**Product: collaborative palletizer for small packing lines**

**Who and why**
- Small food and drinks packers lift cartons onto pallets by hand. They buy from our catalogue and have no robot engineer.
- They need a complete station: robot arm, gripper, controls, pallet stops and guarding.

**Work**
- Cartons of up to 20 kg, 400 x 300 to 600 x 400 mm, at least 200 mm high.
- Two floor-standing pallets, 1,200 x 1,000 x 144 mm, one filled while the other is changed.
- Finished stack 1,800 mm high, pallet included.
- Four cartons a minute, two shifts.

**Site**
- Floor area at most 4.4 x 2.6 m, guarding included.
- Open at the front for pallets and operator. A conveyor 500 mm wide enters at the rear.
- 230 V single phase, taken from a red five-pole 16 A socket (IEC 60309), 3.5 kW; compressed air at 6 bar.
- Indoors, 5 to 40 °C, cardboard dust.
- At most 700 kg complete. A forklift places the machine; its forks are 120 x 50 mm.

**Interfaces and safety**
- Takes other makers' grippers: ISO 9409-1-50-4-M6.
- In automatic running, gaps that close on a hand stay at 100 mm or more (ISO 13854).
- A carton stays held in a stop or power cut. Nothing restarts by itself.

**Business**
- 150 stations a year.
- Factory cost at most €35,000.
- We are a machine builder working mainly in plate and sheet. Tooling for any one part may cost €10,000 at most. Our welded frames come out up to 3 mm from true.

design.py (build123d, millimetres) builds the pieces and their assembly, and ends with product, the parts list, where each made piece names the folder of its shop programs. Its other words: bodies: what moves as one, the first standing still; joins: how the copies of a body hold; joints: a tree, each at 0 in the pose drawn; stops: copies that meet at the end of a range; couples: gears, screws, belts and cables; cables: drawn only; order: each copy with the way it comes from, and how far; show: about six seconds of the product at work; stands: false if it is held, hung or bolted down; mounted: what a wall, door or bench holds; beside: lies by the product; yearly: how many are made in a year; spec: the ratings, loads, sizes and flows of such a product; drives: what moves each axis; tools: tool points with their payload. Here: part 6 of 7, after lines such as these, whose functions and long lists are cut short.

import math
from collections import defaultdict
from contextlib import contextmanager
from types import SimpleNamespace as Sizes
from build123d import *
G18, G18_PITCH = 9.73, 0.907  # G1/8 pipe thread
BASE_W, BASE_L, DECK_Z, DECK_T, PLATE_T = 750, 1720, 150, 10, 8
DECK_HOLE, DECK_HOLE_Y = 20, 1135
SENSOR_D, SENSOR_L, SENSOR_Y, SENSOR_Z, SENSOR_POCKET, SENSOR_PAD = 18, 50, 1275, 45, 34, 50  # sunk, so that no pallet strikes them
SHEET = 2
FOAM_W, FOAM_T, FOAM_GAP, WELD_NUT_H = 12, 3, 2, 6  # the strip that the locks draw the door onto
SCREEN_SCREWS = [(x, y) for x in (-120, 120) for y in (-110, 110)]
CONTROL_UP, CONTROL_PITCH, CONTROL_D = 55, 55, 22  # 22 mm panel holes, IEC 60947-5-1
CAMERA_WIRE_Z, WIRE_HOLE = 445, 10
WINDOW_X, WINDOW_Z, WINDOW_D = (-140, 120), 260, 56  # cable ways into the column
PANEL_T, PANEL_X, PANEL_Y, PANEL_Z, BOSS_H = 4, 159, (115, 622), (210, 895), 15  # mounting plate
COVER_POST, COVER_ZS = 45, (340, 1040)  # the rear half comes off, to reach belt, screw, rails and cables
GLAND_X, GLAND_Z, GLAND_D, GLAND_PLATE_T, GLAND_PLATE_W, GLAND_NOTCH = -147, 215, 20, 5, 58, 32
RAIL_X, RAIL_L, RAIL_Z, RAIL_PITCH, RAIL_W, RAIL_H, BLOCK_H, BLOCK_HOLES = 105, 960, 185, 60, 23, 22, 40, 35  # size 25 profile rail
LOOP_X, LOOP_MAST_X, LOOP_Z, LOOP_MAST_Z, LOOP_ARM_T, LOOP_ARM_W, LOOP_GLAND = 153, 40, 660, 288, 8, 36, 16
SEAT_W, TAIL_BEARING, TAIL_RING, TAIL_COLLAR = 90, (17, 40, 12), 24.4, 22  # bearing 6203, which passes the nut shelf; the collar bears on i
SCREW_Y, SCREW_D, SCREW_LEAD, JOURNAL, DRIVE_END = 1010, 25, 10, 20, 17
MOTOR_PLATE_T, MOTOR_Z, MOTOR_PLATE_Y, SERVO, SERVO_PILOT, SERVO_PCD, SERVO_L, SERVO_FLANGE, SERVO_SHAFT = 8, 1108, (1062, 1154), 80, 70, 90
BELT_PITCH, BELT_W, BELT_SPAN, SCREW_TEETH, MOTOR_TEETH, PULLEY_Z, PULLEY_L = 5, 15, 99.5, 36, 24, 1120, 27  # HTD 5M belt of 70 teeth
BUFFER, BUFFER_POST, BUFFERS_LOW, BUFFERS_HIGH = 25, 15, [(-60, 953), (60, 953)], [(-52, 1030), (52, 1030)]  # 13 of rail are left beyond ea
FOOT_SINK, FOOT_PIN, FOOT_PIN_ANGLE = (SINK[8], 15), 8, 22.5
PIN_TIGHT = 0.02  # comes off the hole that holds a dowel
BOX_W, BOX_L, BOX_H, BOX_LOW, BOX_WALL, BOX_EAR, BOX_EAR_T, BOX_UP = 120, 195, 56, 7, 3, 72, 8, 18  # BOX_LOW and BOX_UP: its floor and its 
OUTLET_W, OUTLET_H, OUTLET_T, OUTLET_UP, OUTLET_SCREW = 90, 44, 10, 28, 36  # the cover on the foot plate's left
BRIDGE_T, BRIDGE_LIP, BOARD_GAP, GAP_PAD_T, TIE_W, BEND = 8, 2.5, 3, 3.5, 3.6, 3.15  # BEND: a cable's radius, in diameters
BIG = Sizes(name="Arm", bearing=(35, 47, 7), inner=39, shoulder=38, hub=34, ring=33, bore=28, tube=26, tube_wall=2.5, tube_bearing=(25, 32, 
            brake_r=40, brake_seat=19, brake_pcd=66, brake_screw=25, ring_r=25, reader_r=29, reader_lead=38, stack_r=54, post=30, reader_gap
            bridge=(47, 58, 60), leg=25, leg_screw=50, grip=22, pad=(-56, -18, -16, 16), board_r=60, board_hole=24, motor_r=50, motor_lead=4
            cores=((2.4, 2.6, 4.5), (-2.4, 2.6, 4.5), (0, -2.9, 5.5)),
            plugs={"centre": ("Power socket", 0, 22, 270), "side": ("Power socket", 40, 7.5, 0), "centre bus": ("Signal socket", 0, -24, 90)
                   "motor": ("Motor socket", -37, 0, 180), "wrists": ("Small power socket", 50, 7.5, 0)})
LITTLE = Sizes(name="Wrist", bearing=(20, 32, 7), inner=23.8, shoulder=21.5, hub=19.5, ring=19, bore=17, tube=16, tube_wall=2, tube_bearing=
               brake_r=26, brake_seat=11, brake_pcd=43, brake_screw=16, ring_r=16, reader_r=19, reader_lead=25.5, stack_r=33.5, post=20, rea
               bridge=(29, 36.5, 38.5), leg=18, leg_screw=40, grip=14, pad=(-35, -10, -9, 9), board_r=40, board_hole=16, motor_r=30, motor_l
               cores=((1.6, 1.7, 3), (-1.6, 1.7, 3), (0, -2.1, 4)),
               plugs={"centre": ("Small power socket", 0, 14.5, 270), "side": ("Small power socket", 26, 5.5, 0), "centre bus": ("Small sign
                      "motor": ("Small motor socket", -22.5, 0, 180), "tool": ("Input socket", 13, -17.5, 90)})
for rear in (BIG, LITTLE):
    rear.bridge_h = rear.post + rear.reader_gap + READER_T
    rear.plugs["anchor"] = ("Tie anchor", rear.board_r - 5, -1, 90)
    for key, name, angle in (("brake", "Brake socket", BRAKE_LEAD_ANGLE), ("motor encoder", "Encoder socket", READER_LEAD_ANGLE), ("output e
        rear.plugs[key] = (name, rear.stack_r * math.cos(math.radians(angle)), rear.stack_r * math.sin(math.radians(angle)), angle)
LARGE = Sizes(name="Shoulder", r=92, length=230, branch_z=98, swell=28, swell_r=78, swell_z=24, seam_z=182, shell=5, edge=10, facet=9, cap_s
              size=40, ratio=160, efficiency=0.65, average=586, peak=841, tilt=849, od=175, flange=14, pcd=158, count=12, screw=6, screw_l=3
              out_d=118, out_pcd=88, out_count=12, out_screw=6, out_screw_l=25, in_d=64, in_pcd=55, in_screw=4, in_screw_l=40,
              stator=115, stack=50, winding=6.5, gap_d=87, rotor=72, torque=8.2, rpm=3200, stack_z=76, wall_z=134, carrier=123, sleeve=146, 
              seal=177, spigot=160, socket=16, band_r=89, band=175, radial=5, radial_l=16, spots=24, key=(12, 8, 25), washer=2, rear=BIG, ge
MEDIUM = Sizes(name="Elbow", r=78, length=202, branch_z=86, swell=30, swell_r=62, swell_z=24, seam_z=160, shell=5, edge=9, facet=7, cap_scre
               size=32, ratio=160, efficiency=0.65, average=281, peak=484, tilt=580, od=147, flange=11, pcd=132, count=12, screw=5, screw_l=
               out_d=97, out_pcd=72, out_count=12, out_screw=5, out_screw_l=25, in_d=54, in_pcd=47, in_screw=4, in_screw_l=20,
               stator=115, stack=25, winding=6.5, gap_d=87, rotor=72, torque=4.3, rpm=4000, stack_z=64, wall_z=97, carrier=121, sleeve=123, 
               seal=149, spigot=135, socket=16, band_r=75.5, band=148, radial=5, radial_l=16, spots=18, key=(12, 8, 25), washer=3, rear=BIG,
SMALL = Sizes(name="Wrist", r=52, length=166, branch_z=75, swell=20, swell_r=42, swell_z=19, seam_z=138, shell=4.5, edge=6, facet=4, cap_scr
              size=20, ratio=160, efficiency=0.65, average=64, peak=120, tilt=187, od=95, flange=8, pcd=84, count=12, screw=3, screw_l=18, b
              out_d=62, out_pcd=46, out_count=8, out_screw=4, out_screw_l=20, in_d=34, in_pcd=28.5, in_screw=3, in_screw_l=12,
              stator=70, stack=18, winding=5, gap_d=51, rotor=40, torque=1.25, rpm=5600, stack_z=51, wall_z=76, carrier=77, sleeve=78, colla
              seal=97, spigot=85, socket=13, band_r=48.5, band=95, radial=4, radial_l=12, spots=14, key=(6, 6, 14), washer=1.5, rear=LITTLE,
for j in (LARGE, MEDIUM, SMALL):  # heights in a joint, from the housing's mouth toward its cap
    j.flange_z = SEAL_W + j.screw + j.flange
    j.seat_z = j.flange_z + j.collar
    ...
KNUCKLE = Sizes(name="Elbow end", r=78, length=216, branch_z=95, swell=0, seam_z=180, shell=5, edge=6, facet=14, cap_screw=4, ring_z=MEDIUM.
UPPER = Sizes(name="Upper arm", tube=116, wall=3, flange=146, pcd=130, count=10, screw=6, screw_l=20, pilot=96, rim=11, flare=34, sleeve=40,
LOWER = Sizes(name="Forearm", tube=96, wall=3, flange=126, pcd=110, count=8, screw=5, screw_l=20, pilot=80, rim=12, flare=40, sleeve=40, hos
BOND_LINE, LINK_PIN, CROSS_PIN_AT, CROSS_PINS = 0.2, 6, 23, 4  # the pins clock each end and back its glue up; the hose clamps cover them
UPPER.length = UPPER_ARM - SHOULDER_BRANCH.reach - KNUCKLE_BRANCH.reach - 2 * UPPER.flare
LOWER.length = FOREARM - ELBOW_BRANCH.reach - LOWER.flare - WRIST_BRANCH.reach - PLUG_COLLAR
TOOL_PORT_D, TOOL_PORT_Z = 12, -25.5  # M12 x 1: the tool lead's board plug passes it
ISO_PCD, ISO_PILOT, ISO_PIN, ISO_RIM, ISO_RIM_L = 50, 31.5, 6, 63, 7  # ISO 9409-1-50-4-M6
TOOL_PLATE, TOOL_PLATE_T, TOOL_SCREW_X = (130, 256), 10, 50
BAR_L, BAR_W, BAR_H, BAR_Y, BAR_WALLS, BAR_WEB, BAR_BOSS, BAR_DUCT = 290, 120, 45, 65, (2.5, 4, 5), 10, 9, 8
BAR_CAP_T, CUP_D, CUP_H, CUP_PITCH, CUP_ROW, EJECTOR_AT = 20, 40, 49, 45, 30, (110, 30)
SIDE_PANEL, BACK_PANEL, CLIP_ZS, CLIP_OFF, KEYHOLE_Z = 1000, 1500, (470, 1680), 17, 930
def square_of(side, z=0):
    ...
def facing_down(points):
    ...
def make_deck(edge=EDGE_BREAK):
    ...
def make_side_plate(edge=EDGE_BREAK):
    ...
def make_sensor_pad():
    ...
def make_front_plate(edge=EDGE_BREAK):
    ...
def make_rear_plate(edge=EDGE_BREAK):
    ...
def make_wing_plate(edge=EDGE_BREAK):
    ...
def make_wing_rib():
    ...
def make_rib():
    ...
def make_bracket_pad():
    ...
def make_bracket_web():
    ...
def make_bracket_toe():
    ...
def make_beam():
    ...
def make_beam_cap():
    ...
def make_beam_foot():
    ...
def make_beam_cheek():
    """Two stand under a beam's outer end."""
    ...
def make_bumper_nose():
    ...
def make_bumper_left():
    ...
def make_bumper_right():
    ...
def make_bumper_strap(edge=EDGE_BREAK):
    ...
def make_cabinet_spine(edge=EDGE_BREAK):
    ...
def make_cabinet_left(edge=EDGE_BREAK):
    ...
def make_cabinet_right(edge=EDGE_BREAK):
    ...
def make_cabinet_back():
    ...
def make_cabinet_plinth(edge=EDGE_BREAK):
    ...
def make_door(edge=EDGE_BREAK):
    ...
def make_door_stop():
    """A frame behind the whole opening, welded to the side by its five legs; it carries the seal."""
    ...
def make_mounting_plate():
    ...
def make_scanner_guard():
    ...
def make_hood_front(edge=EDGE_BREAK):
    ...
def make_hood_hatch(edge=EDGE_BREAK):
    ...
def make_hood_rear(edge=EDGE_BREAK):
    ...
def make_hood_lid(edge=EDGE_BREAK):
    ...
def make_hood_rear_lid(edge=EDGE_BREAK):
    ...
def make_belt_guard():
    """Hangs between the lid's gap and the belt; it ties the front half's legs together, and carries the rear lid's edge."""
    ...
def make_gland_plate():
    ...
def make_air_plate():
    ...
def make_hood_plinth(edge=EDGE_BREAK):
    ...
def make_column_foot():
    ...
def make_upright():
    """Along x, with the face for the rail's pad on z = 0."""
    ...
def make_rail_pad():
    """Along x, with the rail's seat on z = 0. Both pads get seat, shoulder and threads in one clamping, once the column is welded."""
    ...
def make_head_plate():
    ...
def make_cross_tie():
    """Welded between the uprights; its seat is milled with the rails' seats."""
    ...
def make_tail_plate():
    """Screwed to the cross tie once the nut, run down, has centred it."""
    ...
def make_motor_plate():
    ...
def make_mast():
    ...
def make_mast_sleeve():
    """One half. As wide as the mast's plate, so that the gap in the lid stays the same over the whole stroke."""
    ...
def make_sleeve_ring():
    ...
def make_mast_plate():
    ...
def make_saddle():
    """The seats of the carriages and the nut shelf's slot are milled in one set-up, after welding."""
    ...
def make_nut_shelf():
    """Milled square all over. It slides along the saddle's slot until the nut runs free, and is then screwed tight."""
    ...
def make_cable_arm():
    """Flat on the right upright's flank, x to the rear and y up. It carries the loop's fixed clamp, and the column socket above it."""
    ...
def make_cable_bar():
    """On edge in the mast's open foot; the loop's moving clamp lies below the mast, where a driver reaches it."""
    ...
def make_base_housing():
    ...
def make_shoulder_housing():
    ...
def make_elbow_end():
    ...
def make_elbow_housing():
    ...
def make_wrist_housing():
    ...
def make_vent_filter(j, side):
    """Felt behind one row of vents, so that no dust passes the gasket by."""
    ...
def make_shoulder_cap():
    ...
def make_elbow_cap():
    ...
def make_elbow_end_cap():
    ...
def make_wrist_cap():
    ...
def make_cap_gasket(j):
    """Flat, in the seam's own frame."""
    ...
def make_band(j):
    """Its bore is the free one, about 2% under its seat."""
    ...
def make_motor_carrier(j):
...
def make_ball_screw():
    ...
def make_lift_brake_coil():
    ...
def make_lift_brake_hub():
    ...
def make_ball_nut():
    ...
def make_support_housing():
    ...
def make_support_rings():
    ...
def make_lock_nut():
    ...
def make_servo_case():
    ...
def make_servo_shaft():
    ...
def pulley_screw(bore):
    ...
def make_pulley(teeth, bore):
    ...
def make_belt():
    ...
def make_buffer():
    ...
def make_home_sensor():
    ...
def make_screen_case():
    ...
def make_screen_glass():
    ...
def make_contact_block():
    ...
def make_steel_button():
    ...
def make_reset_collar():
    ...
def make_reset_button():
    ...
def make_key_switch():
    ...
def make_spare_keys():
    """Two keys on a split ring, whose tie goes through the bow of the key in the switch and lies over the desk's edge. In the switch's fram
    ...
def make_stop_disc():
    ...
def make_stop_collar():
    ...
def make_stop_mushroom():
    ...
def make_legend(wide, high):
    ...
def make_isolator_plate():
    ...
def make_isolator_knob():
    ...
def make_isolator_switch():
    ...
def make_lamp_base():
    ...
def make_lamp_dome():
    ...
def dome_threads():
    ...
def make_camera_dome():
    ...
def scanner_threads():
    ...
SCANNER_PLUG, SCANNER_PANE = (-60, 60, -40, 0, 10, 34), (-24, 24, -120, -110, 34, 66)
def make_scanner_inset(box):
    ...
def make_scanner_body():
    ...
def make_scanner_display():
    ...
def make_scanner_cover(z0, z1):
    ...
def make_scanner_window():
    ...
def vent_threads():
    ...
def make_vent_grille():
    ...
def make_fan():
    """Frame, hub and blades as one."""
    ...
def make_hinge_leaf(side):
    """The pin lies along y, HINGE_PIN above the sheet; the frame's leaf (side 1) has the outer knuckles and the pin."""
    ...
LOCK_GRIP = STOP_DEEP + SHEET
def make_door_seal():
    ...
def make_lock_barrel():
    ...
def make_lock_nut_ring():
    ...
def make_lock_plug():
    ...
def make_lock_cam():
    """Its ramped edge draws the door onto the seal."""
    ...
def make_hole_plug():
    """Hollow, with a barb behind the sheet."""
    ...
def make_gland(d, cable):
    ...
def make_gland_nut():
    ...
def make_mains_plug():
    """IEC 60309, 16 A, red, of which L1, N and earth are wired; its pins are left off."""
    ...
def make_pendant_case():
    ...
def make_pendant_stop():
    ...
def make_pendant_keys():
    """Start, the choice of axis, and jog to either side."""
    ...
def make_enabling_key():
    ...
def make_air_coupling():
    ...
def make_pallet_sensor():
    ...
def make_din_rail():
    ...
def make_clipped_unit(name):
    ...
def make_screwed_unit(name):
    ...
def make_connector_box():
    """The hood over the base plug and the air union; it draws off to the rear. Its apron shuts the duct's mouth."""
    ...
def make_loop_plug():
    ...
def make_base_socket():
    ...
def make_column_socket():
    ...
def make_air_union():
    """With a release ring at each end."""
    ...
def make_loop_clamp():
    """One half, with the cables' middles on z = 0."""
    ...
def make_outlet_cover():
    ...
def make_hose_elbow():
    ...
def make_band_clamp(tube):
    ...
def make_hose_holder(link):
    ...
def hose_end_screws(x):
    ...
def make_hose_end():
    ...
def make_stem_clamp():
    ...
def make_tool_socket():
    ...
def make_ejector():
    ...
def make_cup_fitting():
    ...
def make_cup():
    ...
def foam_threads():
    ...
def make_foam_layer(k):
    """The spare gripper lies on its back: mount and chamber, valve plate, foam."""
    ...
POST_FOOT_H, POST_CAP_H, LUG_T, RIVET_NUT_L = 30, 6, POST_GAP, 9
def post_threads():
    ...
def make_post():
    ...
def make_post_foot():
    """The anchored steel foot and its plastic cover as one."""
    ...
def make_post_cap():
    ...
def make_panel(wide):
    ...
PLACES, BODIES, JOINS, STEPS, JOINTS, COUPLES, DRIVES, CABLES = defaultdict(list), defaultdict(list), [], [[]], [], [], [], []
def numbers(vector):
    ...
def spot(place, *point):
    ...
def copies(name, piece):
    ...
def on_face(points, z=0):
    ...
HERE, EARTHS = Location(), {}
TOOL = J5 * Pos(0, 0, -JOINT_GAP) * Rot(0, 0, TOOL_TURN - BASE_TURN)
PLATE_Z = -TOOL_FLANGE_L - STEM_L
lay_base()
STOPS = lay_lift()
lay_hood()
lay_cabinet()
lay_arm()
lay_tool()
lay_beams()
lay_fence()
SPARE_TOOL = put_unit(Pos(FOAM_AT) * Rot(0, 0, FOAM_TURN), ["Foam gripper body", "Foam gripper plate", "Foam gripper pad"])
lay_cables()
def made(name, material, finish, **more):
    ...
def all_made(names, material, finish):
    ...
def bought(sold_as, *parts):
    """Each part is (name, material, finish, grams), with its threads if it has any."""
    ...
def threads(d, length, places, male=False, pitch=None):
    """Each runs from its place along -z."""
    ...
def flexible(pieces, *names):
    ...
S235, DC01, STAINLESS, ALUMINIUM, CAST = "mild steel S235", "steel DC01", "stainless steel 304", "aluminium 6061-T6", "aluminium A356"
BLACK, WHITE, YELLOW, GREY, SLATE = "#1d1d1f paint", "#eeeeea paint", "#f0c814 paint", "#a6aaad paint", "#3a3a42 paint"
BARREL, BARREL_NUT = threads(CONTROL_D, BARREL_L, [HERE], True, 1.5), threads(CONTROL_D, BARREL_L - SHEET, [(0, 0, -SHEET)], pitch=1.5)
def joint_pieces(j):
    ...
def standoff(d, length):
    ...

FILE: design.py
def rear_pieces(rear, bearing, tube_bearing, grams):
    n, (x0, x1, y0, y1) = rear.name, rear.pad
    return {
        **made(f"{n} drive board", "FR4", "green plastic"), **made(f"{n} rear bridge", ALUMINIUM, "aluminium"), **standoff(rear.screw, rear.post),
        **bought(bearing, (f"{n} bearing inner ring", "bearing steel", "bright steel", grams[0]), (f"{n} bearing outer ring", "bearing steel", "bright steel", grams[1])),
        **bought(tube_bearing, (f"{n} tube bearing inner ring", "bearing steel", "bright steel", grams[5]), (f"{n} tube bearing outer ring", "bearing steel", "bright steel", grams[6])),
        **bought(f"magnetic encoder ring {2 * rear.ring_r}, absolute, bore {rear.ring}", (f"{n} motor encoder ring", "steel", "black steel", grams[2])),
        **bought(f"magnetic encoder ring {2 * rear.ring_r}, absolute, bore {rear.tube_bearing[0]}", (f"{n} output encoder ring", "steel", "black steel", grams[3])),
        **bought(f"absolute magnetic encoder read head for ring {2 * rear.ring_r}, 19 bit, BiSS Safety, 5 V", (f"{n} encoder reader", "FR4", "blue plastic", grams[4])),
        **bought(f"solder-on board spacer M{rear.screw} x {BOARD_GAP}, plain", (f"{n} board spacer", "brass", "tin", 0.6)),
        **bought(f"self-adhesive thermal gap pad {x1 - x0} x {y1 - y0} x {GAP_PAD_T}, 6 W/m K, insulating", (f"{n} gap pad", "silicone rubber", "grey rubber", round(0.01 * (x1 - x0) * (y1 - y0)))),
        **bought(f"split rubber cable grip {rear.grip}, grommet for three cables", (f"{n} cable grip", "rubber", "black rubber", round(0.1 * rear.grip))),
        **flexible(bought(f"cable tie {TIE_W} x {200 if rear is BIG else 140}, nylon, 180 N", (f"{n} cable tie", "PA6", "black plastic", 0.4)), f"{n} cable tie")}


STANDARD = {"Cap screw": "ISO4762", "Countersunk screw": "ISO10642", "Set screw": "ISO4026"}
SWITCHGEAR = {"Robot controller": ("robot motion controller with CAN bus, digital inputs and fused outputs, 24 V 60 W", "aluminium", "dark grey paint", 1800),
              "Lift drive": ("servo drive 230 V 1 kW with two brake outputs, encoder output and safe torque off", "PC", "black plastic", 1400),
              "Braking resistor": ("braking resistor 50 ohm 200 W, aluminium housed", "aluminium", "aluminium", 350),
              "Arm supply": ("power supply 230 V to 48 V 3000 W, enclosed, with fan", "aluminium", "aluminium", 4000),
              "Air regulator": ("air filter regulator G1/4, 10 bar, with pressure switch 24 V", "aluminium", "light grey paint", 450),
              "Air valve": ("bistable solenoid valve 3/2, G1/4, 24 V 3 W", "aluminium", "aluminium", 250),
              "Brake chopper": ("brake chopper with resistor for a 48 V bus, clamps at 54 V, 150 W, 2000 W peak", "aluminium", "aluminium", 450),
              "Arm breaker": ("DC circuit breaker (fuse) 1 pole B40, 60 V 40 A, DIN rail", "PA6", "light grey plastic", 120),
              "Line fuse": ("fuse terminal with fuse 3 A, 60 V DC, DIN rail", "PA6", "grey plastic", 20),
              "Breaker": ("circuit breaker (fuse) 2 pole C16, 230 V 16 A, DIN rail", "PA6", "light grey plastic", 230),
              "Mains filter": ("mains filter 250 V 20 A, DIN rail", "PA6", "light grey plastic", 400),
              "Control supply": ("power supply 230 V to 24 V 240 W, DIN rail", "PC", "grey plastic", 1000),
              "Safety relay": ("configurable two-channel safety controller 24 V, 20 inputs, timed safety relay contacts 60 V 3 A, DIN rail", "PA6", "yellow plastic", 350),
              "Motion monitor": ("two-channel safe motion monitor for six axes, 24 V 6 W: speed, position and standstill, from safe encoder frames on CAN and one encoder input", "PA6", "yellow plastic", 520),
              "Contactor": ("DC contactor 80 A, coil 24 V, DIN rail", "PA6", "white plastic", 480),
              "Terminal row": ("row of 14 terminal blocks 4 mm2 with earth terminals, DIN rail", "PA6", "grey plastic", 150)}

PIECES = {
    **all_made("Deck, Side plate, Sensor pad, Rib, Front plate, Rear plate, Wing plate, Wing rib, Bracket pad, Bracket web, Bracket toe", S235, BLACK),
    **all_made("Column foot, Upright, Rail pad, Cross tie, Head plate, Motor plate, Cable arm, Saddle, Mast, Cable bar, Sleeve ring, Mast plate", S235, BLACK), **made("Mast sleeve", DC01, BLACK),
    **all_made("Tail plate, Nut shelf", S235, "blackened steel"),
    **all_made("Beam, Beam cap, Beam cheek, Beam foot", S235, YELLOW),
    **all_made("Bumper nose, Bumper left, Bumper right, Bumper strap, Scanner guard", STAINLESS, "stainless steel"),
    **all_made("Cabinet spine, Cabinet left, Cabinet right, Cabinet back, Door, Door stop, Hood lid, Hood rear lid, Belt guard", DC01, WHITE), **all_made("Cabinet plinth, Hood plinth, Gland plate, Air plate", S235, WHITE),
    **all_made("Hood front, Hood rear, Hood hatch", DC01, SLATE),
    **made("Mounting plate", "galvanised steel DX51D", "zinc steel"),
    **all_made("Base housing, Shoulder housing, Elbow end, Elbow housing, Wrist housing", CAST, GREY),  # the foundry sends them heat treated to T6
    **all_made("Foot plate, Foot", ALUMINIUM, GREY),
    **made("Elbow end cap", "PC-ABS", "#a6aaad plastic"), **made("Elbow end cap gasket", "rubber EPDM", "dark grey rubber"),
    **all_made("Upper arm tube, Upper arm flange, Forearm tube, Forearm flange, Forearm plug", ALUMINIUM, "#161618 paint"),
    **all_made("Tool flange, Stem, Tool plate", ALUMINIUM, "aluminium"), **made("Suction bar", "aluminium 6063-T6", "aluminium"),
    **made("Bar cap", "acetal (POM)", "black plastic"), **made("Bar gasket", "rubber EPDM", "black rubber"),
    **joint_pieces(LARGE), **joint_pieces(MEDIUM), **joint_pieces(SMALL),
    **rear_pieces(BIG, "ball bearing 6807-2RS, 35 x 47 x 7", "ball bearing 6705-2RS, 25 x 32 x 4", (10, 17, 42, 56, 12, 3, 4.5)),
    **rear_pieces(LITTLE, "BEARING 6804", "ball bearing 6702-2RS, 15 x 21 x 4", (7, 11, 20, 25, 6, 1.5, 2)),
    **bought("keyed board socket with plug, power, 60 V 60 A", ("Power socket", "PA6", "yellow plastic", 7)),
    **bought("keyed board socket with plug, power, 60 V 30 A", ("Small power socket", "PA6", "yellow plastic", 2)),
    **bought("keyed board socket with plug, three phases, 60 V 60 A", ("Motor socket", "PA6", "black plastic", 10)),
    **bought("keyed board socket with plug, three phases, 60 V 20 A", ("Small motor socket", "PA6", "black plastic", 3)),
    **bought("keyed board socket with plug, signal, 5 pins, 60 V 3 A", ("Signal socket", "PA6", "white plastic", 2)),
    **bought("keyed board socket with plug, signal, 5 pins at 1.5 mm, 100 V 3 A", ("Small signal socket", "PA6", "white plastic", 1)),
    **bought("keyed board socket with plug, signal, 4 pins at 1.25 mm, 50 V 1 A", ("Input socket", "PA6", "white plastic", 0.5)),
    **bought("solder-in cable tie anchor, two pins", ("Tie anchor", "brass", "tin", 0.4)),
    **bought("keyed board socket with plug, 2 pins at 3 mm, 60 V 5 A", ("Brake socket", "PA6", "red plastic", 1)),
    **bought("keyed board socket with plug, signal, 4 pins at 1.5 mm, 50 V 1 A", ("Encoder socket", "PA6", "white plastic", 0.5)),
    **{name: {"bought": f"{STANDARD[name.rsplit(' ', 1)[0]]} {name.rsplit(' ', 1)[1]}"} for name in PLACES if name.rsplit(" ", 1)[0] in STANDARD}, "Dowel": {"bought": "ISO2338 6x16"},
    **{f"Dowel {size}": {"bought": f"ISO2338 {size}"} for size in ("6x8", "6x12", "8x16")},
    **{f"Cap screw {size}": {"bought": f"ISO4762 {size}", "finish": "zinc steel"} for size in ("M4x10", "M10x20", "M12x50")},
    **bought("parallel key DIN 6885 AB, 12 x 8 x 25", ("Drive key 12x8", "steel", "bright steel", 18)), **bought("parallel key DIN 6885 AB, 6 x 6 x 14", ("Drive key 6x6", "steel", "bright steel", 3.7)),
    **bought("spring-applied flange brake 4 N m, 24 V 20 W, keyed hub 14", ("Lift brake coil", "steel", "zinc steel", 1083), ("Lift brake hub", "steel", "black steel", 80)),
    **bought("profile rail 25, 960 long, with two carriages, 26.5 kN", ("Rail", "bearing steel", "ground steel", 3080), ("Carriage", "bearing steel", "ground steel", 510, threads(6, 8, square_of(BLOCK_HOLES, BLOCK_H)))),
    **bought("ball screw and nut 25 x 10, thread 805 long, 29 kN", ("Ball screw", "bearing steel", "bright steel", 3050, threads(JOURNAL, 15, [(0, 0, PULLEY_Z)], True, 1)), ("Ball nut", "bearing steel", "grey steel", 572)),
    **bought("flanged fixed bearing unit for a ball screw, two angular contact bearings, bore 20", ("Support housing", "steel", "black steel", 700), ("Support inner rings", "bearing steel", "bright steel", 130)),
    **bought("BEARING 6203", ("Tail bearing inner ring", "bearing steel", "bright steel", 21), ("Tail bearing outer ring", "bearing steel", "bright steel", 44)),
    **bought("self-locking slotted bearing nut M20 x 1", ("Lock nut", "steel", "black steel", 33, threads(JOURNAL, 10, [(0, 0, 10)], pitch=1))),
    **bought("AC servo motor 80 frame, 230 V 1 kW, 3.2 N m, with brake and safe absolute encoder", ("Servo case", "aluminium", "black paint", 3100), ("Servo shaft", "steel", "bright steel", 1100)),
    **bought("timing pulley HTD 5M, 36 teeth, 15 mm belt, bore 17, keyway", ("Screw pulley", "aluminium", "aluminium", 122, threads(4, 6, [pulley_screw(DRIVE_END) * Pos(0, 0, 1)]))),
    **bought("timing pulley HTD 5M, 24 teeth, 15 mm belt, bore 19, keyway", ("Motor pulley", "aluminium", "aluminium", 46, threads(4, 6, [pulley_screw(SERVO_SHAFT) * Pos(0, 0, 1)]))),
    **flexible(bought("timing belt HTD 5M, 15 wide, endless, 350 long, 70 teeth", ("Belt", "rubber", "black rubber", 18)), "Belt"),
    **bought("rubber buffer 25 x 25 with stud M6", ("Buffer", "rubber", "black rubber", 22, threads(6, 10, [HERE], True))),
    **bought("inductive proximity sensor, block, 5 mm range, 24 V", ("Home sensor", "PBT", "blue plastic", 40)),
    **bought("photoelectric sensor M18, 24 V", ("Pallet sensor", "brass", "nickel", 60, threads(SENSOR_D, SENSOR_L, [HERE], True, 1))),
    **bought("weld boss M6 x 15", ("Weld boss", "mild steel", WHITE, 15, threads(6, BOSS_H, [(0, 0, BOSS_H)]))),
    **bought("flanged round weld nut M4 x 6", ("Weld nut", "mild steel", WHITE, 3, threads(4, WELD_NUT_H, [(0, 0, WELD_NUT_H)]))),
    "Washer": {"bought": "ISO7089 M6"}, "Nyloc nut": {"bought": "ISO7040 M6"}, **standoff(6, COVER_POST), **standoff(6, BUFFER_POST),
    **bought("self-adhesive foam strip 12 x 3, EPDM, 2800 long", ("Door seal", "foam", "black rubber", 15)),
    **bought("rubber grommet for a 56 mm hole in 2 mm, bore 48", ("Window grommet", "rubber", "black rubber", 5)),
    **bought("serrated lock washer M6", ("Serrated washer", "steel", "zinc steel", 0.4)), **bought("ring terminal M6 for 4 mm2, earth lug", ("Earth lug", "copper", "tin", 2)),
    **bought("rubber grommet for a 10 mm hole in 2 mm", ("Camera grommet", "rubber", "black rubber", 1)), **bought("rubber grommet for a 20 mm hole in 10 mm", ("Deck grommet", "rubber", "black rubber", 5)),
    **bought("touchscreen panel 12 inch, 24 V 15 W, with brass thread inserts", ("Screen case", "ABS", "#2a2b2e plastic", 1700, threads(4, 5.5, facing_down(on_face(SCREEN_SCREWS)))), ("Screen glass", "glass", "#45484b plastic", 230)),
    **bought("contact block with ring nut for 22 mm controls, one make contact, 24 V 3 A", ("Contact block", "PA6", "dark grey plastic", 25, BARREL_NUT)),
    **bought("contact block with ring nut for 22 mm controls, two forced break contacts, 24 V 3 A", ("Stop contacts", "PA6", "dark grey plastic", 30, BARREL_NUT)),
    **bought("contact block with ring nut for 22 mm controls, one make and one forced break contact, 24 V 3 A", ("Mode contacts", "PA6", "dark grey plastic", 30, BARREL_NUT)),
    **bought("pendant with two-channel three-position enabling switch, two-channel emergency stop, start and jog keys, 24 V 1 A", ("Pendant case", "PA6", "#f0c814 plastic", 220),
             ("Pendant stop", "PA6", "red plastic", 8), ("Pendant keys", "PA6", "black plastic", 4), ("Enabling key", "PA6", "black plastic", 8)),
    **bought("terminal block with ring nut for 22 mm lamps, 24 V", ("Lamp terminals", "PA6", "dark grey plastic", 20, BARREL_NUT)),
    **bought("key selector switch head 22 mm, with key", ("Key switch", "PA6", "black plastic", 30, BARREL)),
    **bought("two spare keys on a split ring and a tie", ("Spare keys", "brass", "nickel", 16)),
    **bought("emergency stop mushroom head 40 mm, latching, for a two-channel contact block", ("Stop collar", "PA6", "yellow plastic", 14, BARREL), ("Stop mushroom", "PA6", "red plastic", 16)),
    **bought("emergency stop background disc 60 mm", ("Stop disc", "PVC", "yellow plastic", 3)),
    **bought("push button head 22 mm, stainless", ("Steel button", "stainless steel", "stainless steel", 25, BARREL)),
    **bought("push button head 22 mm, blue", ("Reset collar", "zinc", "chrome", 25, BARREL), ("Reset button", "PC", "#1580c8 plastic", 3)),
    **bought("self-adhesive legend plate 24 x 10", ("Button legend", "aluminium", "aluminium", 0.6)), **bought("self-adhesive legend plate 44 x 22", ("Reset legend", "aluminium", "aluminium", 2.5)),
    **bought("dome signal lamp 50 mm, LED 24 V 2 W", ("Lamp base", "ABS", "black plastic", 40, BARREL), ("Lamp dome", "PC", "white plastic", 15)),
    **bought("lockable rotary handle for a main switch, red on yellow", ("Isolator plate", "PA6", "#f0b414 plastic", 45, BARREL), ("Isolator knob", "PA6", "#a01818 plastic", 40)),
    **bought("main switch 2 pole, 230 V 25 A, with earth terminal, centre mounting", ("Isolator switch", "PA6", "grey plastic", 150, BARREL_NUT)),

    **bought("safety laser scanner 270 degrees, 4 m, three safe fields at once, 24 V 5 W", ("Scanner body", "aluminium", YELLOW, 650, threads(5, 10, scanner_threads())), ("Scanner display", "PC", "grey plastic", 40),
             ("Scanner pane", "PC", "black plastic", 4), ("Scanner plug", "aluminium", BLACK, 100), ("Scanner sole", "aluminium", BLACK, 120), ("Scanner collar", "PC", "black plastic", 60), ("Scanner window", "PC", "white plastic", 230)),
    **bought("dome camera 110 mm, 24 V 4 W, with brass thread inserts", ("Camera dome", "PC", "black plastic", 350, threads(4, 8, dome_threads()))),
    **bought("louvred filter vent 150, with brass thread inserts", ("Vent grille", "ABS", "light grey plastic", 110, threads(4, 6, vent_threads()))),
    **bought("filter fan 150, 24 V 6 W, with brass thread inserts", ("Fan grille", "ABS", "light grey plastic", 110, threads(4, 6, vent_threads())), ("Fan", "PBT", "black plastic", 250)),
    **bought("butt hinge 60 x 46, stainless", ("Hinge frame leaf", "stainless steel", "stainless steel", 50), ("Hinge door leaf", "stainless steel", "stainless steel", 38)),
    **bought("quarter-turn cam lock 22 mm with detent", ("Lock barrel", "zinc", "chrome", 38, threads(CONTROL_D, LOCK_GRIP - 0.1, [HERE], True, 1.5)), ("Lock plug", "zinc", "black steel", 22, threads(6, 10.5, facing_down([(0, 0, -LOCK_GRIP - 2.5)])))),
    **bought("ramped cam 45 for a quarter-turn lock", ("Lock cam", "steel", "zinc steel", 20)),
    **bought("parallel key 5 x 5 x 20, square ends", ("Screw key", "steel", "bright steel", 4)), **bought("parallel key 6 x 6 x 20, square ends", ("Motor key", "steel", "bright steel", 5.6)),
    **bought("panel nut M22 x 1.5", ("Lock ring nut", "steel", "zinc steel", 10, threads(CONTROL_D, 5, [(0, 0, -SHEET)], pitch=1.5))),
    **bought("hole plug 12 mm, red", ("Red plug", "PE", "#a01830 plastic", 1)), **bought("hole plug 12 mm, black", ("Black plug", "PE", "black plastic", 1)),
    **bought("cable gland M20 x 1.5, for 12 mm", ("Cord gland", "PA6", "black plastic", 10, threads(GLAND_D, 10, [HERE], True, 1.5))),
    **bought("cable gland M16 x 1.5, for 4 to 8 mm", ("Loop gland", "PA6", "black plastic", 7, threads(LOOP_GLAND, 8, [HERE], True, 1.5))),
    **bought("gland nut M20 x 1.5", ("Gland nut", "PA6", "black plastic", 2, threads(GLAND_D, 5, [(0, 0, -GLAND_PLATE_T)], pitch=1.5))),
    **bought("mains plug IEC 60309, five poles, 16 A, with earth", ("Mains plug", "PA6", "#b01c24 plastic", 150)), **bought("air quick coupling plug for 10 mm hose", ("Air coupling", "brass", "nickel", 35)),
    **bought("DIN rail 35 x 7.5, 480 long", ("DIN rail", "steel", "zinc steel", 170)),
    **{name: bought(sold_as, (name, *rest))[name] for name, (sold_as, *rest) in SWITCHGEAR.items()},
    **bought(f"die-cast connector hood {BOX_W} x {BOX_H} x {BOX_L} with ears", ("Connector box", "aluminium", BLACK, 600)),
    **bought("keyed flange socket with latching plug, 2 power pins 60 V 70 A and 5 signal pins 3 A", ("Base socket", "PA6", "black plastic", 25), ("Base plug", "PA6", "black plastic", 20)),
    **bought("keyed surface socket with latching plug, 2 power pins 60 V 70 A and 5 signal pins 3 A", ("Column socket", "PA6", "black plastic", 25), ("Column plug", "PA6", "black plastic", 20)),
    **bought("push-in straight connector for 8 mm air tube", ("Air union", "PBT", "black plastic", 7)),
    **bought("half of a split strain relief clamp for four lines of 4 to 8 mm", ("Loop clamp", "PA6", "black plastic", 17)),
    **bought(f"die-cast blanking cover {OUTLET_W} x {OUTLET_H} x {OUTLET_T} for a side outlet", ("Outlet cover", "aluminium", GREY, 80)),
    **bought("hose elbow M16 x 1.5 for 22 mm hose", ("Hose elbow", "PA6", "black plastic", 45, threads(16, 12, [HERE], True, 1.5))),
    **flexible(bought("worm-drive band clamp 110 to 130", ("Upper arm clamp", "stainless steel", "stainless steel", 50)), "Upper arm clamp"),
    **flexible(bought("worm-drive band clamp 90 to 110", ("Forearm clamp", "stainless steel", "stainless steel", 44)), "Forearm clamp"),
    **bought("hose holder for 116 mm tube", ("Upper arm hose holder", "PA6", "black plastic", 40)), **bought("hose holder for 96 mm tube, tall", ("Forearm hose holder", "PA6", "black plastic", 65)),
    **bought("hose end with Y fitting, to clamp on 32 mm tube", ("Hose end", "aluminium", "aluminium", 130, threads(4, 14, hose_end_screws(0.5)))),
    **bought("saddle clamp for 32 mm tube", ("Stem clamp", "aluminium", "aluminium", 12)),
    **bought("circular connector M8, 4 pins, front mount in M12 x 1, with plug, 30 V 3 A", ("Tool socket", "brass", "nickel", 12, threads(TOOL_PORT_D, 8, [HERE], True, 1))),
    **bought("vacuum ejector G1/8, nozzle 1.5, draws 63 l/min at 6 bar, with silencer and vacuum switch 24 V", ("Ejector", "aluminium", "aluminium", 45, threads(G18, 4, [HERE], True, G18_PITCH))),
    **flexible(bought("bellows suction cup 40 mm, 2.5 folds, silicone, G1/8 male, 42 N, on a fitting with a self-closing ball valve", ("Cup fitting", "brass", "nickel", 12.3, threads(G18, 7.5, [(0, 0, 7.5)], True, G18_PITCH)),
                      ("Suction cup", "silicone rubber", "#1850b4 rubber", 9.9)), "Suction cup"),
    **bought("foam vacuum gripper 370 x 240 with ejector and 6 mm air port, mount ISO 9409-1-50-4-M6", ("Foam gripper body", "acetal", "black plastic", 1900, threads(6, 12, foam_threads())), ("Foam gripper plate", "aluminium", "aluminium", 2300), ("Foam gripper pad", "foam", "black rubber", 250)),
    **bought("guard fence post 50 x 50 x 2000 with rivet nuts, foot and cap", ("Fence post", "steel", YELLOW, 5700, threads(6, RIVET_NUT_L, post_threads())), ("Post foot", "PA6", "black plastic", 300), ("Post cap", "PE", "black plastic", 15)),
    **bought("guard fence mesh panel 1000 x 1900", ("Side panel", "steel", BLACK, 8500)), **bought("guard fence mesh panel 1500 x 1900", ("Back panel", "steel", BLACK, 11500)),
}

if __name__ == "__main__":
    assembly = Compound(children=[
        *copies("Deck", make_deck()),  # Deck
        *copies("Side plate", make_side_plate()),  # Side plate
        *copies("Sensor pad", make_sensor_pad()),  # Sensor pad
        *copies("Rib", make_rib()),  # Rib
        *copies("Front plate", make_front_plate()),  # Front plate
        *copies("Rear plate", make_rear_plate()),  # Rear plate
        *copies("Wing plate", make_wing_plate()),  # Wing plate
        *copies("Wing rib", make_wing_rib()),  # Wing rib
        *copies("Bracket pad", make_bracket_pad()),  # Bracket pad
        *copies("Deck grommet", make_grommet(DECK_HOLE, DECK_T)),  # Deck grommet
        *copies("Pallet sensor", make_pallet_sensor()),  # Pallet sensor
        *copies("Serrated washer", make_serrated_washer()),  # Serrated washer
        *copies("Earth lug", make_earth_lug()),  # Earth lug
        *copies("Bracket toe", make_bracket_toe()),  # Bracket toe
        *copies("Bracket web", make_bracket_web()),  # Bracket web
        *copies("Bumper nose", make_bumper_nose()),  # Bumper nose
        *copies("Bumper left", make_bumper_left()),  # Bumper left
        *copies("Bumper right", make_bumper_right()),  # Bumper right
        *copies("Bumper strap", make_bumper_strap()),  # Bumper strap
        *copies("Column foot", make_column_foot()),  # Column foot
        *copies("Upright", make_upright()),  # Upright
        *copies("Rail pad", make_rail_pad()),  # Rail pad
        *copies("Cross tie", make_cross_tie()),  # Cross tie
        *copies("Tail plate", make_tail_plate()),  # Tail plate
        *copies("Lift brake coil", make_lift_brake_coil()),  # Lift brake coil
        *copies("Lift brake hub", make_lift_brake_hub()),  # Lift brake hub
        *copies("Head plate", make_head_plate()),  # Head plate
        *copies("Motor plate", make_motor_plate()),  # Motor plate
        *copies("Cable arm", make_cable_arm()),  # Cable arm
        *copies("Loop clamp", make_loop_clamp()),  # Loop clamp
        *copies("Column socket", make_column_socket()),  # Column socket
        *copies("Column plug", make_loop_plug()),  # Column plug
        *copies("Air union", make_air_union()),  # Air union
        *copies("Loop gland", make_gland(LOOP_GLAND, 8)),  # Loop gland
        *copies("Buffer", make_buffer()),  # Buffer
        *copies("Tail bearing outer ring", make_outer_ring(TAIL_RING, *TAIL_BEARING[1:])),  # Tail bearing outer ring
        *copies("Tail bearing inner ring", make_inner_ring(TAIL_BEARING[0], TAIL_RING, TAIL_BEARING[2])),  # Tail bearing inner ring
        *copies("Rail", make_rail()),  # Rail
        *copies("Carriage", make_carriage()),  # Carriage
        *copies("Home sensor", make_home_sensor()),  # Home sensor
        *copies("Saddle", make_saddle()),  # Saddle
        *copies("Mast", make_mast()),  # Mast
        *copies("Cable bar", make_cable_bar()),  # Cable bar
        *copies("Sleeve ring", make_sleeve_ring()),  # Sleeve ring
        *copies("Mast plate", make_mast_plate()),  # Mast plate
        *copies("Mast sleeve", make_mast_sleeve()),  # Mast sleeve
        *copies("Nut shelf", make_nut_shelf()),  # Nut shelf
        *copies("Ball screw", make_ball_screw()),  # Ball screw
        *copies("Ball nut", make_ball_nut()),  # Ball nut
        *copies("Support housing", make_support_housing()),  # Support housing
        *copies("Support inner rings", make_support_rings()),  # Support inner rings
        *copies("Lock nut", make_lock_nut()),  # Lock nut
        *copies("Servo case", make_servo_case()),  # Servo case
        *copies("Servo shaft", make_servo_shaft()),  # Servo shaft
        *copies("Washer", make_washer()),  # Washer
        *copies("Nyloc nut", make_nyloc_nut()),  # Nyloc nut
        *copies("Screw key", make_key(DRIVE_END)),  # Screw key
        *copies("Screw pulley", make_pulley(SCREW_TEETH, DRIVE_END)),  # Screw pulley
        *copies("Motor key", make_key(SERVO_SHAFT)),  # Motor key
        *copies("Motor pulley", make_pulley(MOTOR_TEETH, SERVO_SHAFT)),  # Motor pulley
        *copies("Belt", make_belt()),  # Belt
        *copies("Hood plinth", make_hood_plinth()),  # Hood plinth
        *copies("Hood front", make_hood_front()),  # Hood front
        *copies("Hood hatch", make_hood_hatch()),  # Hood hatch
        *copies("Hood lid", make_hood_lid()),  # Hood lid
        *copies("Belt guard", make_belt_guard()),  # Belt guard
        *copies("Gland plate", make_gland_plate()),  # Gland plate
        *copies("Weld boss", make_weld_boss()),  # Weld boss
        *copies("Cord gland", make_gland(GLAND_D, 12)),  # Cord gland
        *copies("Gland nut", make_gland_nut()),  # Gland nut
        *copies("Air plate", make_air_plate()),  # Air plate
        *copies("Hood rear", make_hood_rear()),  # Hood rear
        *copies("Hood rear lid", make_hood_rear_lid()),  # Hood rear lid
        *copies("Cabinet plinth", make_cabinet_plinth()),  # Cabinet plinth
        *copies("Cabinet left", make_cabinet_left()),  # Cabinet left
        *copies("Cabinet right", make_cabinet_right()),  # Cabinet right
        *copies("Door stop", make_door_stop()),  # Door stop
        *copies("Weld nut", make_weld_nut()),  # Weld nut
        *copies("Cabinet spine", make_cabinet_spine()),  # Cabinet spine
        *copies("Cabinet back", make_cabinet_back()),  # Cabinet back
        *copies("Window grommet", make_grommet(WINDOW_D, SHEET, WINDOW_D - 8)),  # Window grommet
        *copies("Door seal", make_door_seal()),  # Door seal
        *copies("Black plug", make_hole_plug()),  # Black plug
        *copies("Fan grille", make_vent_grille()),  # Fan grille
        *copies("Fan", make_fan()),  # Fan
        *copies("Screen case", make_screen_case()),  # Screen case
        *copies("Screen glass", make_screen_glass()),  # Screen glass
        *copies("Stop disc", make_stop_disc()),  # Stop disc
        *copies("Key switch", make_key_switch()),  # Key switch
        *copies("Spare keys", make_spare_keys()),  # Spare keys
        *copies("Stop collar", make_stop_collar()),  # Stop collar
        *copies("Stop mushroom", make_stop_mushroom()),  # Stop mushroom
        *copies("Steel button", make_steel_button()),  # Steel button
        *copies("Reset collar", make_reset_collar()),  # Reset collar
        *copies("Reset button", make_reset_button()),  # Reset button
        *copies("Lamp base", make_lamp_base()),  # Lamp base
        *copies("Lamp dome", make_lamp_dome()),  # Lamp dome
        *copies("Contact block", make_contact_block()),  # Contact block
        *copies("Stop contacts", make_contact_block()),  # Stop contacts
        *copies("Mode contacts", make_contact_block()),  # Mode contacts
        *copies("Lamp terminals", make_contact_block()),  # Lamp terminals
        *copies("Button legend", make_legend(24, 10)),  # Button legend
        *copies("Reset legend", make_legend(44, 22)),  # Reset legend
        *copies("Isolator plate", make_isolator_plate()),  # Isolator plate
        *copies("Isolator knob", make_isolator_knob()),  # Isolator knob
        *copies("Isolator switch", make_isolator_switch()),  # Isolator switch
        *copies("Camera grommet", make_grommet(WIRE_HOLE, SHEET)),  # Camera grommet
        *copies("Scanner guard", make_scanner_guard()),  # Scanner guard
        *copies("Camera dome", make_camera_dome()),  # Camera dome
        *copies("Scanner body", make_scanner_body()),  # Scanner body
        *copies("Scanner display", make_scanner_display()),  # Scanner display
        *copies("Scanner pane", make_scanner_inset(SCANNER_PANE)),  # Scanner pane
        *copies("Scanner plug", make_scanner_inset(SCANNER_PLUG)),  # Scanner plug
        *copies("Scanner sole", make_scanner_cover(0, 10)),  # Scanner sole
        *copies("Scanner collar", make_scanner_cover(66, 76)),  # Scanner collar
        *copies("Scanner window", make_scanner_window()),  # Scanner window
        *copies("Mounting plate", make_mounting_plate()),  # Mounting plate
        *copies("DIN rail", make_din_rail()),  # DIN rail
        *copies("Breaker", make_clipped_unit("Breaker")),  # Breaker
        *copies("Mains filter", make_clipped_unit("Mains filter")),  # Mains filter
        *copies("Control supply", make_clipped_unit("Control supply")),  # Control supply
        *copies("Safety relay", make_clipped_unit("Safety relay")),  # Safety relay
        *copies("Contactor", make_clipped_unit("Contactor")),  # Contactor
        *copies("Arm breaker", make_clipped_unit("Arm breaker")),  # Arm breaker
        *copies("Line fuse", make_clipped_unit("Line fuse")),  # Line fuse
        *copies("Terminal row", make_clipped_unit("Terminal row")),  # Terminal row
        *copies("Robot controller", make_screwed_unit("Robot controller")),  # Robot controller
        *copies("Lift drive", make_screwed_unit("Lift drive")),  # Lift drive
        *copies("Braking resistor", make_screwed_unit("Braking resistor")),  # Braking resistor
        *copies("Arm supply", make_screwed_unit("Arm supply")),  # Arm supply
        *copies("Air regulator", make_screwed_unit("Air regulator")),  # Air regulator
        *copies("Air valve", make_screwed_unit("Air valve")),  # Air valve
        *copies("Brake chopper", make_screwed_unit("Brake chopper")),  # Brake chopper
        *copies("Motion monitor", make_screwed_unit("Motion monitor")),  # Motion monitor
        *copies("Door", make_door()),  # Door
        *copies("Vent grille", make_vent_grille()),  # Vent grille
        *copies("Red plug", make_hole_plug()),  # Red plug
        *copies("Lock barrel", make_lock_barrel()),  # Lock barrel
        *copies("Lock plug", make_lock_plug()),  # Lock plug
        *copies("Lock ring nut", make_lock_nut_ring()),  # Lock ring nut
        *copies("Hinge frame leaf", make_hinge_leaf(1)),  # Hinge frame leaf
        *copies("Hinge door leaf", make_hinge_leaf(-1)),  # Hinge door leaf
        *copies("Lock cam", make_lock_cam()),  # Lock cam
        *copies("Foot plate", make_foot_plate()),  # Foot plate
        *copies("Foot", make_foot()),  # Foot
        *copies("Base socket", make_base_socket()),  # Base socket
        *copies("Base plug", make_loop_plug()),  # Base plug
        *copies("Connector box", make_connector_box()),  # Connector box
        *copies("Outlet cover", make_outlet_cover()),  # Outlet cover
        *copies("Hose elbow", make_hose_elbow()),  # Hose elbow
        *copies("Base housing", make_base_housing()),  # Base housing
        *copies("Shoulder reducer housing", make_reducer_housing(LARGE)),  # Shoulder reducer housing
        *copies("Shoulder reducer output", make_reducer_output(LARGE)),  # Shoulder reducer output
        *copies("Shoulder reducer input", make_reducer_input(LARGE)),  # Shoulder reducer input
        *copies("Shoulder rotor shaft", make_rotor_shaft(LARGE)),  # Shoulder rotor shaft
        *copies("Shoulder rotor", make_rotor(LARGE)),  # Shoulder rotor
        *copies("Shoulder motor carrier", make_motor_carrier(LARGE)),  # Shoulder motor carrier
        *copies("Shoulder stator", make_stator(LARGE)),  # Shoulder stator
        *copies("Arm bearing outer ring", make_outer_ring(BIG.inner, *BIG.bearing[1:])),  # Arm bearing outer ring
        *copies("Arm bearing inner ring", make_inner_ring(BIG.bearing[0], BIG.inner, BIG.bearing[2])),  # Arm bearing inner ring
        *copies("Shoulder brake coil", make_brake_coil(LARGE)),  # Shoulder brake coil
        *copies("Shoulder brake hub", make_brake_hub(LARGE)),  # Shoulder brake hub
        *copies("Arm motor encoder ring", make_encoder_ring(BIG, BIG.ring)),  # Arm motor encoder ring
        *copies("Arm encoder reader", make_encoder_reader(BIG)),  # Arm encoder reader
        *copies("Shoulder lip seal", make_lip_seal(LARGE)),  # Shoulder lip seal
        *copies("Shoulder output flange", make_output_flange(LARGE)),  # Shoulder output flange
        *copies("Shoulder friction shim", make_friction_shim(LARGE)),  # Shoulder friction shim
        *copies("Shoulder washer ring", make_washer_ring(LARGE)),  # Shoulder washer ring
        *copies("Shoulder cable tube", make_cable_tube(LARGE)),  # Shoulder cable tube
        *copies("Arm output encoder ring", make_encoder_ring(BIG, BIG.tube_bearing[0] - PIN_TIGHT)),  # Arm output encoder ring
        *copies("Arm rear bridge", make_rear_bridge(BIG)),  # Arm rear bridge
        *copies("Arm tube bearing outer ring", make_outer_ring(28, *BIG.tube_bearing[1:])),  # Arm tube bearing outer ring
        *copies("Arm tube bearing inner ring", make_inner_ring(BIG.tube_bearing[0], 28, BIG.tube_bearing[2])),  # Arm tube bearing inner ring
        *copies("Arm gap pad", make_gap_pad(BIG)),  # Arm gap pad
        *copies("Arm board spacer", make_board_spacer(BIG)),  # Arm board spacer
        *copies("Arm cable grip", make_cable_grip(BIG)),  # Arm cable grip
        *copies("Arm cable tie", make_cable_tie(BIG)),  # Arm cable tie
        *copies("Arm drive board", make_drive_board(BIG)),  # Arm drive board
        *copies("Power socket", make_board_socket("Power socket")),  # Power socket
        *copies("Motor socket", make_board_socket("Motor socket")),  # Motor socket
        *copies("Small power socket", make_board_socket("Small power socket")),  # Small power socket
        *copies("Small motor socket", make_board_socket("Small motor socket")),  # Small motor socket
        *copies("Signal socket", make_board_socket("Signal socket")),  # Signal socket
        *copies("Small signal socket", make_board_socket("Small signal socket")),  # Small signal socket
        *copies("Tie anchor", make_tie_anchor()),  # Tie anchor
        *copies("Input socket", make_board_socket("Input socket")),  # Input socket
        *copies("Brake socket", make_board_socket("Brake socket")),  # Brake socket
        *copies("Encoder socket", make_board_socket("Encoder socket")),  # Encoder socket
        *copies("Shoulder cap gasket", make_cap_gasket(LARGE)),  # Shoulder cap gasket
        *copies("Shoulder cap", make_shoulder_cap()),  # Shoulder cap
        *copies("Shoulder left filter", make_vent_filter(LARGE, 1)),  # Shoulder left filter
        *copies("Shoulder right filter", make_vent_filter(LARGE, -1)),  # Shoulder right filter
        *copies("Shoulder band", make_band(LARGE)),  # Shoulder band
        *copies("Shoulder housing", make_shoulder_housing()),  # Shoulder housing
        *copies("Upper arm tube", make_link_tube(UPPER)),  # Upper arm tube
        *copies("Upper arm flange", make_link_flange(UPPER)),  # Upper arm flange
        *copies("Elbow end", make_elbow_end()),  # Elbow end
        *copies("Elbow housing", make_elbow_housing()),  # Elbow housing
        *copies("Elbow reducer housing", make_reducer_housing(MEDIUM)),  # Elbow reducer housing
        *copies("Elbow reducer output", make_reducer_output(MEDIUM)),  # Elbow reducer output
        *copies("Elbow reducer input", make_reducer_input(MEDIUM)),  # Elbow reducer input
        *copies("Elbow rotor shaft", make_rotor_shaft(MEDIUM)),  # Elbow rotor shaft
        *copies("Elbow rotor", make_rotor(MEDIUM)),  # Elbow rotor
        *copies("Elbow motor carrier", make_motor_carrier(MEDIUM)),  # Elbow motor carrier
        *copies("Elbow stator", make_stator(MEDIUM)),  # Elbow stator
        *copies("Elbow brake coil", make_brake_coil(MEDIUM)),  # Elbow brake coil
        *copies("Elbow brake hub", make_brake_hub(MEDIUM)),  # Elbow brake hub
        *copies("Elbow lip seal", make_lip_seal(MEDIUM)),  # Elbow lip seal
        *copies("Elbow output flange", make_output_flange(MEDIUM)),  # Elbow output flange
        *copies("Elbow friction shim", make_friction_shim(MEDIUM)),  # Elbow friction shim
        *copies("Elbow washer ring", make_washer_ring(MEDIUM)),  # Elbow washer ring
        *copies("Elbow cable tube", make_cable_tube(MEDIUM)),  # Elbow cable tube
        *copies("Elbow cap gasket", make_cap_gasket(MEDIUM)),  # Elbow cap gasket
        *copies("Elbow cap", make_elbow_cap()),  # Elbow cap
        *copies("Elbow left filter", make_vent_filter(MEDIUM, 1)),  # Elbow left filter
        *copies("Elbow right filter", make_vent_filter(MEDIUM, -1)),  # Elbow right filter
        *copies("Elbow band", make_band(MEDIUM)),  # Elbow band
        *copies("Elbow end cap gasket", make_cap_gasket(KNUCKLE)),  # Elbow end cap gasket
        *copies("Elbow end cap", make_elbow_end_cap()),  # Elbow end cap
        *copies("Forearm tube", make_link_tube(LOWER)),  # Forearm tube
        *copies("Forearm flange", make_link_flange(LOWER)),  # Forearm flange
        *copies("Forearm plug", make_forearm_plug()),  # Forearm plug
        *copies("Wrist housing", make_wrist_housing()),  # Wrist housing
        *copies("Wrist reducer housing", make_reducer_housing(SMALL)),  # Wrist reducer housing
        *copies("Wrist reducer output", make_reducer_output(SMALL)),  # Wrist reducer output
        *copies("Wrist reducer input", make_reducer_input(SMALL)),  # Wrist reducer input
        *copies("Wrist rotor shaft", make_rotor_shaft(SMALL)),  # Wrist rotor shaft
        *copies("Wrist rotor", make_rotor(SMALL)),  # Wrist rotor
        *copies("Wrist motor carrier", make_motor_carrier(SMALL)),  # Wrist motor carrier
        *copies("Wrist stator", make_stator(SMALL)),  # Wrist stator
        *copies("Wrist bearing outer ring", make_outer_ring(LITTLE.inner, *LITTLE.bearing[1:])),  # Wrist bearing outer ring
        *copies("Wrist bearing inner ring", make_inner_ring(LITTLE.bearing[0], LITTLE.inner, LITTLE.bearing[2])),  # Wrist bearing inner ring
        *copies("Wrist brake coil", make_brake_coil(SMALL)),  # Wrist brake coil
        *copies("Wrist brake hub", make_brake_hub(SMALL)),  # Wrist brake hub
        *copies("Wrist motor encoder ring", make_encoder_ring(LITTLE, LITTLE.ring)),  # Wrist motor encoder ring
        *copies("Wrist encoder reader", make_encoder_reader(LITTLE)),  # Wrist encoder reader
        *copies("Wrist lip seal", make_lip_seal(SMALL)),  # Wrist lip seal
        *copies("Wrist output flange", make_output_flange(SMALL)),  # Wrist output flange
        *copies("Wrist friction shim", make_friction_shim(SMALL)),  # Wrist friction shim
        *copies("Wrist washer ring", make_washer_ring(SMALL)),  # Wrist washer ring
        *copies("Wrist cable tube", make_cable_tube(SMALL)),  # Wrist cable tube
        *copies("Wrist output encoder ring", make_encoder_ring(LITTLE, LITTLE.tube_bearing[0] - PIN_TIGHT)),  # Wrist output encoder ring
        *copies("Wrist rear bridge", make_rear_bridge(LITTLE)),  # Wrist rear bridge
        *copies("Wrist tube bearing outer ring", make_outer_ring(17.5, *LITTLE.tube_bearing[1:])),  # Wrist tube bearing outer ring
        *copies("Wrist tube bearing inner ring", make_inner_ring(LITTLE.tube_bearing[0], 17.5, LITTLE.tube_bearing[2])),  # Wrist tube bearing inner ring
        *copies("Wrist gap pad", make_gap_pad(LITTLE)),  # Wrist gap pad
        *copies("Wrist board spacer", make_board_spacer(LITTLE)),  # Wrist board spacer
        *copies("Wrist cable grip", make_cable_grip(LITTLE)),  # Wrist cable grip
        *copies("Wrist cable tie", make_cable_tie(LITTLE)),  # Wrist cable tie
        *copies("Wrist drive board", make_drive_board(LITTLE)),  # Wrist drive board
        *copies("Wrist cap gasket", make_cap_gasket(SMALL)),  # Wrist cap gasket
        *copies("Wrist cap", make_wrist_cap()),  # Wrist cap
        *copies("Wrist left filter", make_vent_filter(SMALL, 1)),  # Wrist left filter
        *copies("Wrist right filter", make_vent_filter(SMALL, -1)),  # Wrist right filter
        *copies("Wrist band", make_band(SMALL)),  # Wrist band
        *copies("Tool flange", make_tool_flange()),  # Tool flange
        *copies("Upper arm hose holder", make_hose_holder(UPPER)),  # Upper arm hose holder
        *copies("Upper arm clamp", make_band_clamp(UPPER.tube)),  # Upper arm clamp
        *copies("Forearm hose holder", make_hose_holder(LOWER)),  # Forearm hose holder
        *copies("Forearm clamp", make_band_clamp(LOWER.tube)),  # Forearm clamp
        *copies("Tool socket", make_tool_socket()),  # Tool socket
        *copies("Stem", make_stem()),  # Stem
        *copies("Dowel", make_dowel(ISO_PIN, 16)),  # Dowel
        *copies("Dowel 6x8", make_dowel(LINK_PIN, 8)),  # Dowel 6x8
        *copies("Dowel 6x12", make_dowel(LINK_PIN, 12)),  # Dowel 6x12
        *copies("Dowel 8x16", make_dowel(FOOT_PIN, 16)),  # Dowel 8x16
        *copies("Drive key 12x8", make_drive_key(*LARGE.key)),  # Drive key 12x8
        *copies("Drive key 6x6", make_drive_key(*SMALL.key)),  # Drive key 6x6
        *copies("Tool plate", make_tool_plate()),  # Tool plate
        *copies("Suction bar", make_suction_bar()),  # Suction bar
        *copies("Bar gasket", make_bar_gasket()),  # Bar gasket
        *copies("Bar cap", make_bar_cap()),  # Bar cap
        *copies("Cup fitting", make_cup_fitting()),  # Cup fitting
        *copies("Suction cup", make_cup()),  # Suction cup
        *copies("Ejector", make_ejector()),  # Ejector
        *copies("Hose end", make_hose_end()),  # Hose end
        *copies("Stem clamp", make_stem_clamp()),  # Stem clamp
        *copies("Beam", make_beam()),  # Beam
        *copies("Beam cap", make_beam_cap()),  # Beam cap
        *copies("Beam cheek", make_beam_cheek()),  # Beam cheek
        *copies("Beam foot", make_beam_foot()),  # Beam foot
        *copies("Fence post", make_post()),  # Fence post
        *copies("Post foot", make_post_foot()),  # Post foot
        *copies("Post cap", make_post_cap()),  # Post cap
        *copies("Side panel", make_panel(SIDE_PANEL)),  # Side panel
        *copies("Back panel", make_panel(BACK_PANEL)),  # Back panel
        *copies("Foam gripper body", make_foam_layer(1)),  # Foam gripper body
        *copies("Foam gripper plate", make_foam_layer(2)),  # Foam gripper plate
        *copies("Foam gripper pad", make_foam_layer(3)),  # Foam gripper pad
        *copies("Mains plug", make_mains_plug()),  # Mains plug
        *copies("Air coupling", make_air_coupling()),  # Air coupling
        *copies("Pendant case", make_pendant_case()),  # Pendant case
        *copies("Pendant stop", make_pendant_stop()),  # Pendant stop
        *copies("Pendant keys", make_pendant_keys()),  # Pendant keys
        *copies("Enabling key", make_enabling_key()),  # Enabling key
        *copies("Cap screw M3x6", make_cap_screw(3, 6)),  # Cap screw M3x6
        *copies("Cap screw M3x10", make_cap_screw(3, 10)),  # Cap screw M3x10
        *copies("Cap screw M3x12", make_cap_screw(3, 12)),  # Cap screw M3x12
        *copies("Cap screw M3x16", make_cap_screw(3, 16)),  # Cap screw M3x16
        *copies("Cap screw M3x18", make_cap_screw(3, 18)),  # Cap screw M3x18
        *copies("Cap screw M3x40", make_cap_screw(3, 40)),  # Cap screw M3x40
        *copies("Cap screw M4x6", make_cap_screw(4, 6)),  # Cap screw M4x6

        *copies("Cap screw M4x8", make_cap_screw(4, 8)),  # Cap screw M4x8
        *copies("Cap screw M4x10", make_cap_screw(4, 10)),  # Cap screw M4x10
        *copies("Cap screw M4x12", make_cap_screw(4, 12)),  # Cap screw M4x12
        *copies("Cap screw M4x16", make_cap_screw(4, 16)),  # Cap screw M4x16
        *copies("Cap screw M4x20", make_cap_screw(4, 20)),  # Cap screw M4x20
        *copies("Cap screw M4x25", make_cap_screw(4, 25)),  # Cap screw M4x25
        *copies("Cap screw M4x30", make_cap_screw(4, 30)),  # Cap screw M4x30
        *copies("Cap screw M4x40", make_cap_screw(4, 40)),  # Cap screw M4x40
        *copies("Cap screw M4x50", make_cap_screw(4, 50)),  # Cap screw M4x50
        *copies("Cap screw M5x12", make_cap_screw(5, 12)),  # Cap screw M5x12
        *copies("Cap screw M5x16", make_cap_screw(5, 16)),  # Cap screw M5x16
        *copies("Cap screw M5x20", make_cap_screw(5, 20)),  # Cap screw M5x20
        *copies("Cap screw M5x25", make_cap_screw(5, 25)),  # Cap screw M5x25
        *copies("Cap screw M6x10", make_cap_screw(6, 10)),  # Cap screw M6x10
        *copies("Cap screw M6x12", make_cap_screw(6, 12)),  # Cap screw M6x12
        *copies("Cap screw M6x16", make_cap_screw(6, 16)),  # Cap screw M6x16
        *copies("Cap screw M6x20", make_cap_screw(6, 20)),  # Cap screw M6x20
        *copies("Cap screw M6x25", make_cap_screw(6, 25)),  # Cap screw M6x25
        *copies("Cap screw M6x30", make_cap_screw(6, 30)),  # Cap screw M6x30
        *copies("Cap screw M8x12", make_cap_screw(8, 12)),  # Cap screw M8x12
        *copies("Cap screw M8x16", make_cap_screw(8, 16)),  # Cap screw M8x16
        *copies("Cap screw M8x30", make_cap_screw(8, 30)),  # Cap screw M8x30
        *copies("Cap screw M10x20", make_cap_screw(10, 20)),  # Cap screw M10x20
        *copies("Cap screw M10x30", make_cap_screw(10, 30)),  # Cap screw M10x30
        *copies("Cap screw M10x45", make_cap_screw(10, 45)),  # Cap screw M10x45
        *copies("Cap screw M12x50", make_cap_screw(12, 50)),  # Cap screw M12x50
        *copies("Countersunk screw M4x12", make_sunk_screw(4, 12)),  # Countersunk screw M4x12
        *copies("Countersunk screw M5x16", make_sunk_screw(5, 16)),  # Countersunk screw M5x16
        *copies("Countersunk screw M6x20", make_sunk_screw(6, 20)),  # Countersunk screw M6x20
        *copies("Set screw M4x5", make_set_screw(4, 5)),  # Set screw M4x5
        *copies("Standoff M3x20", make_standoff(3, 20)),  # Standoff M3x20
        *copies("Standoff M4x30", make_standoff(4, 30)),  # Standoff M4x30
        *copies("Standoff M6x15", make_standoff(6, 15)),  # Standoff M6x15
        *copies("Standoff M6x45", make_standoff(6, COVER_POST)),  # Standoff M6x45
    ])

product = {
    "name": "Collaborative palletizer on a lifting column",
    "yearly": 150,
    "pieces": PIECES,
    "bodies": dict(BODIES),
    "joins": JOINS,
    "joints": JOINTS,
    "stops": STOPS,
    "couples": COUPLES,
    "drives": DRIVES,
    "tools": [{"on": "Tool plate-1", "at": numbers(spot(TOOL, 0, 0, PLATE_Z - TOOL_PLATE_T - BAR_H - CUP_H)), "payload_kg": 20}],
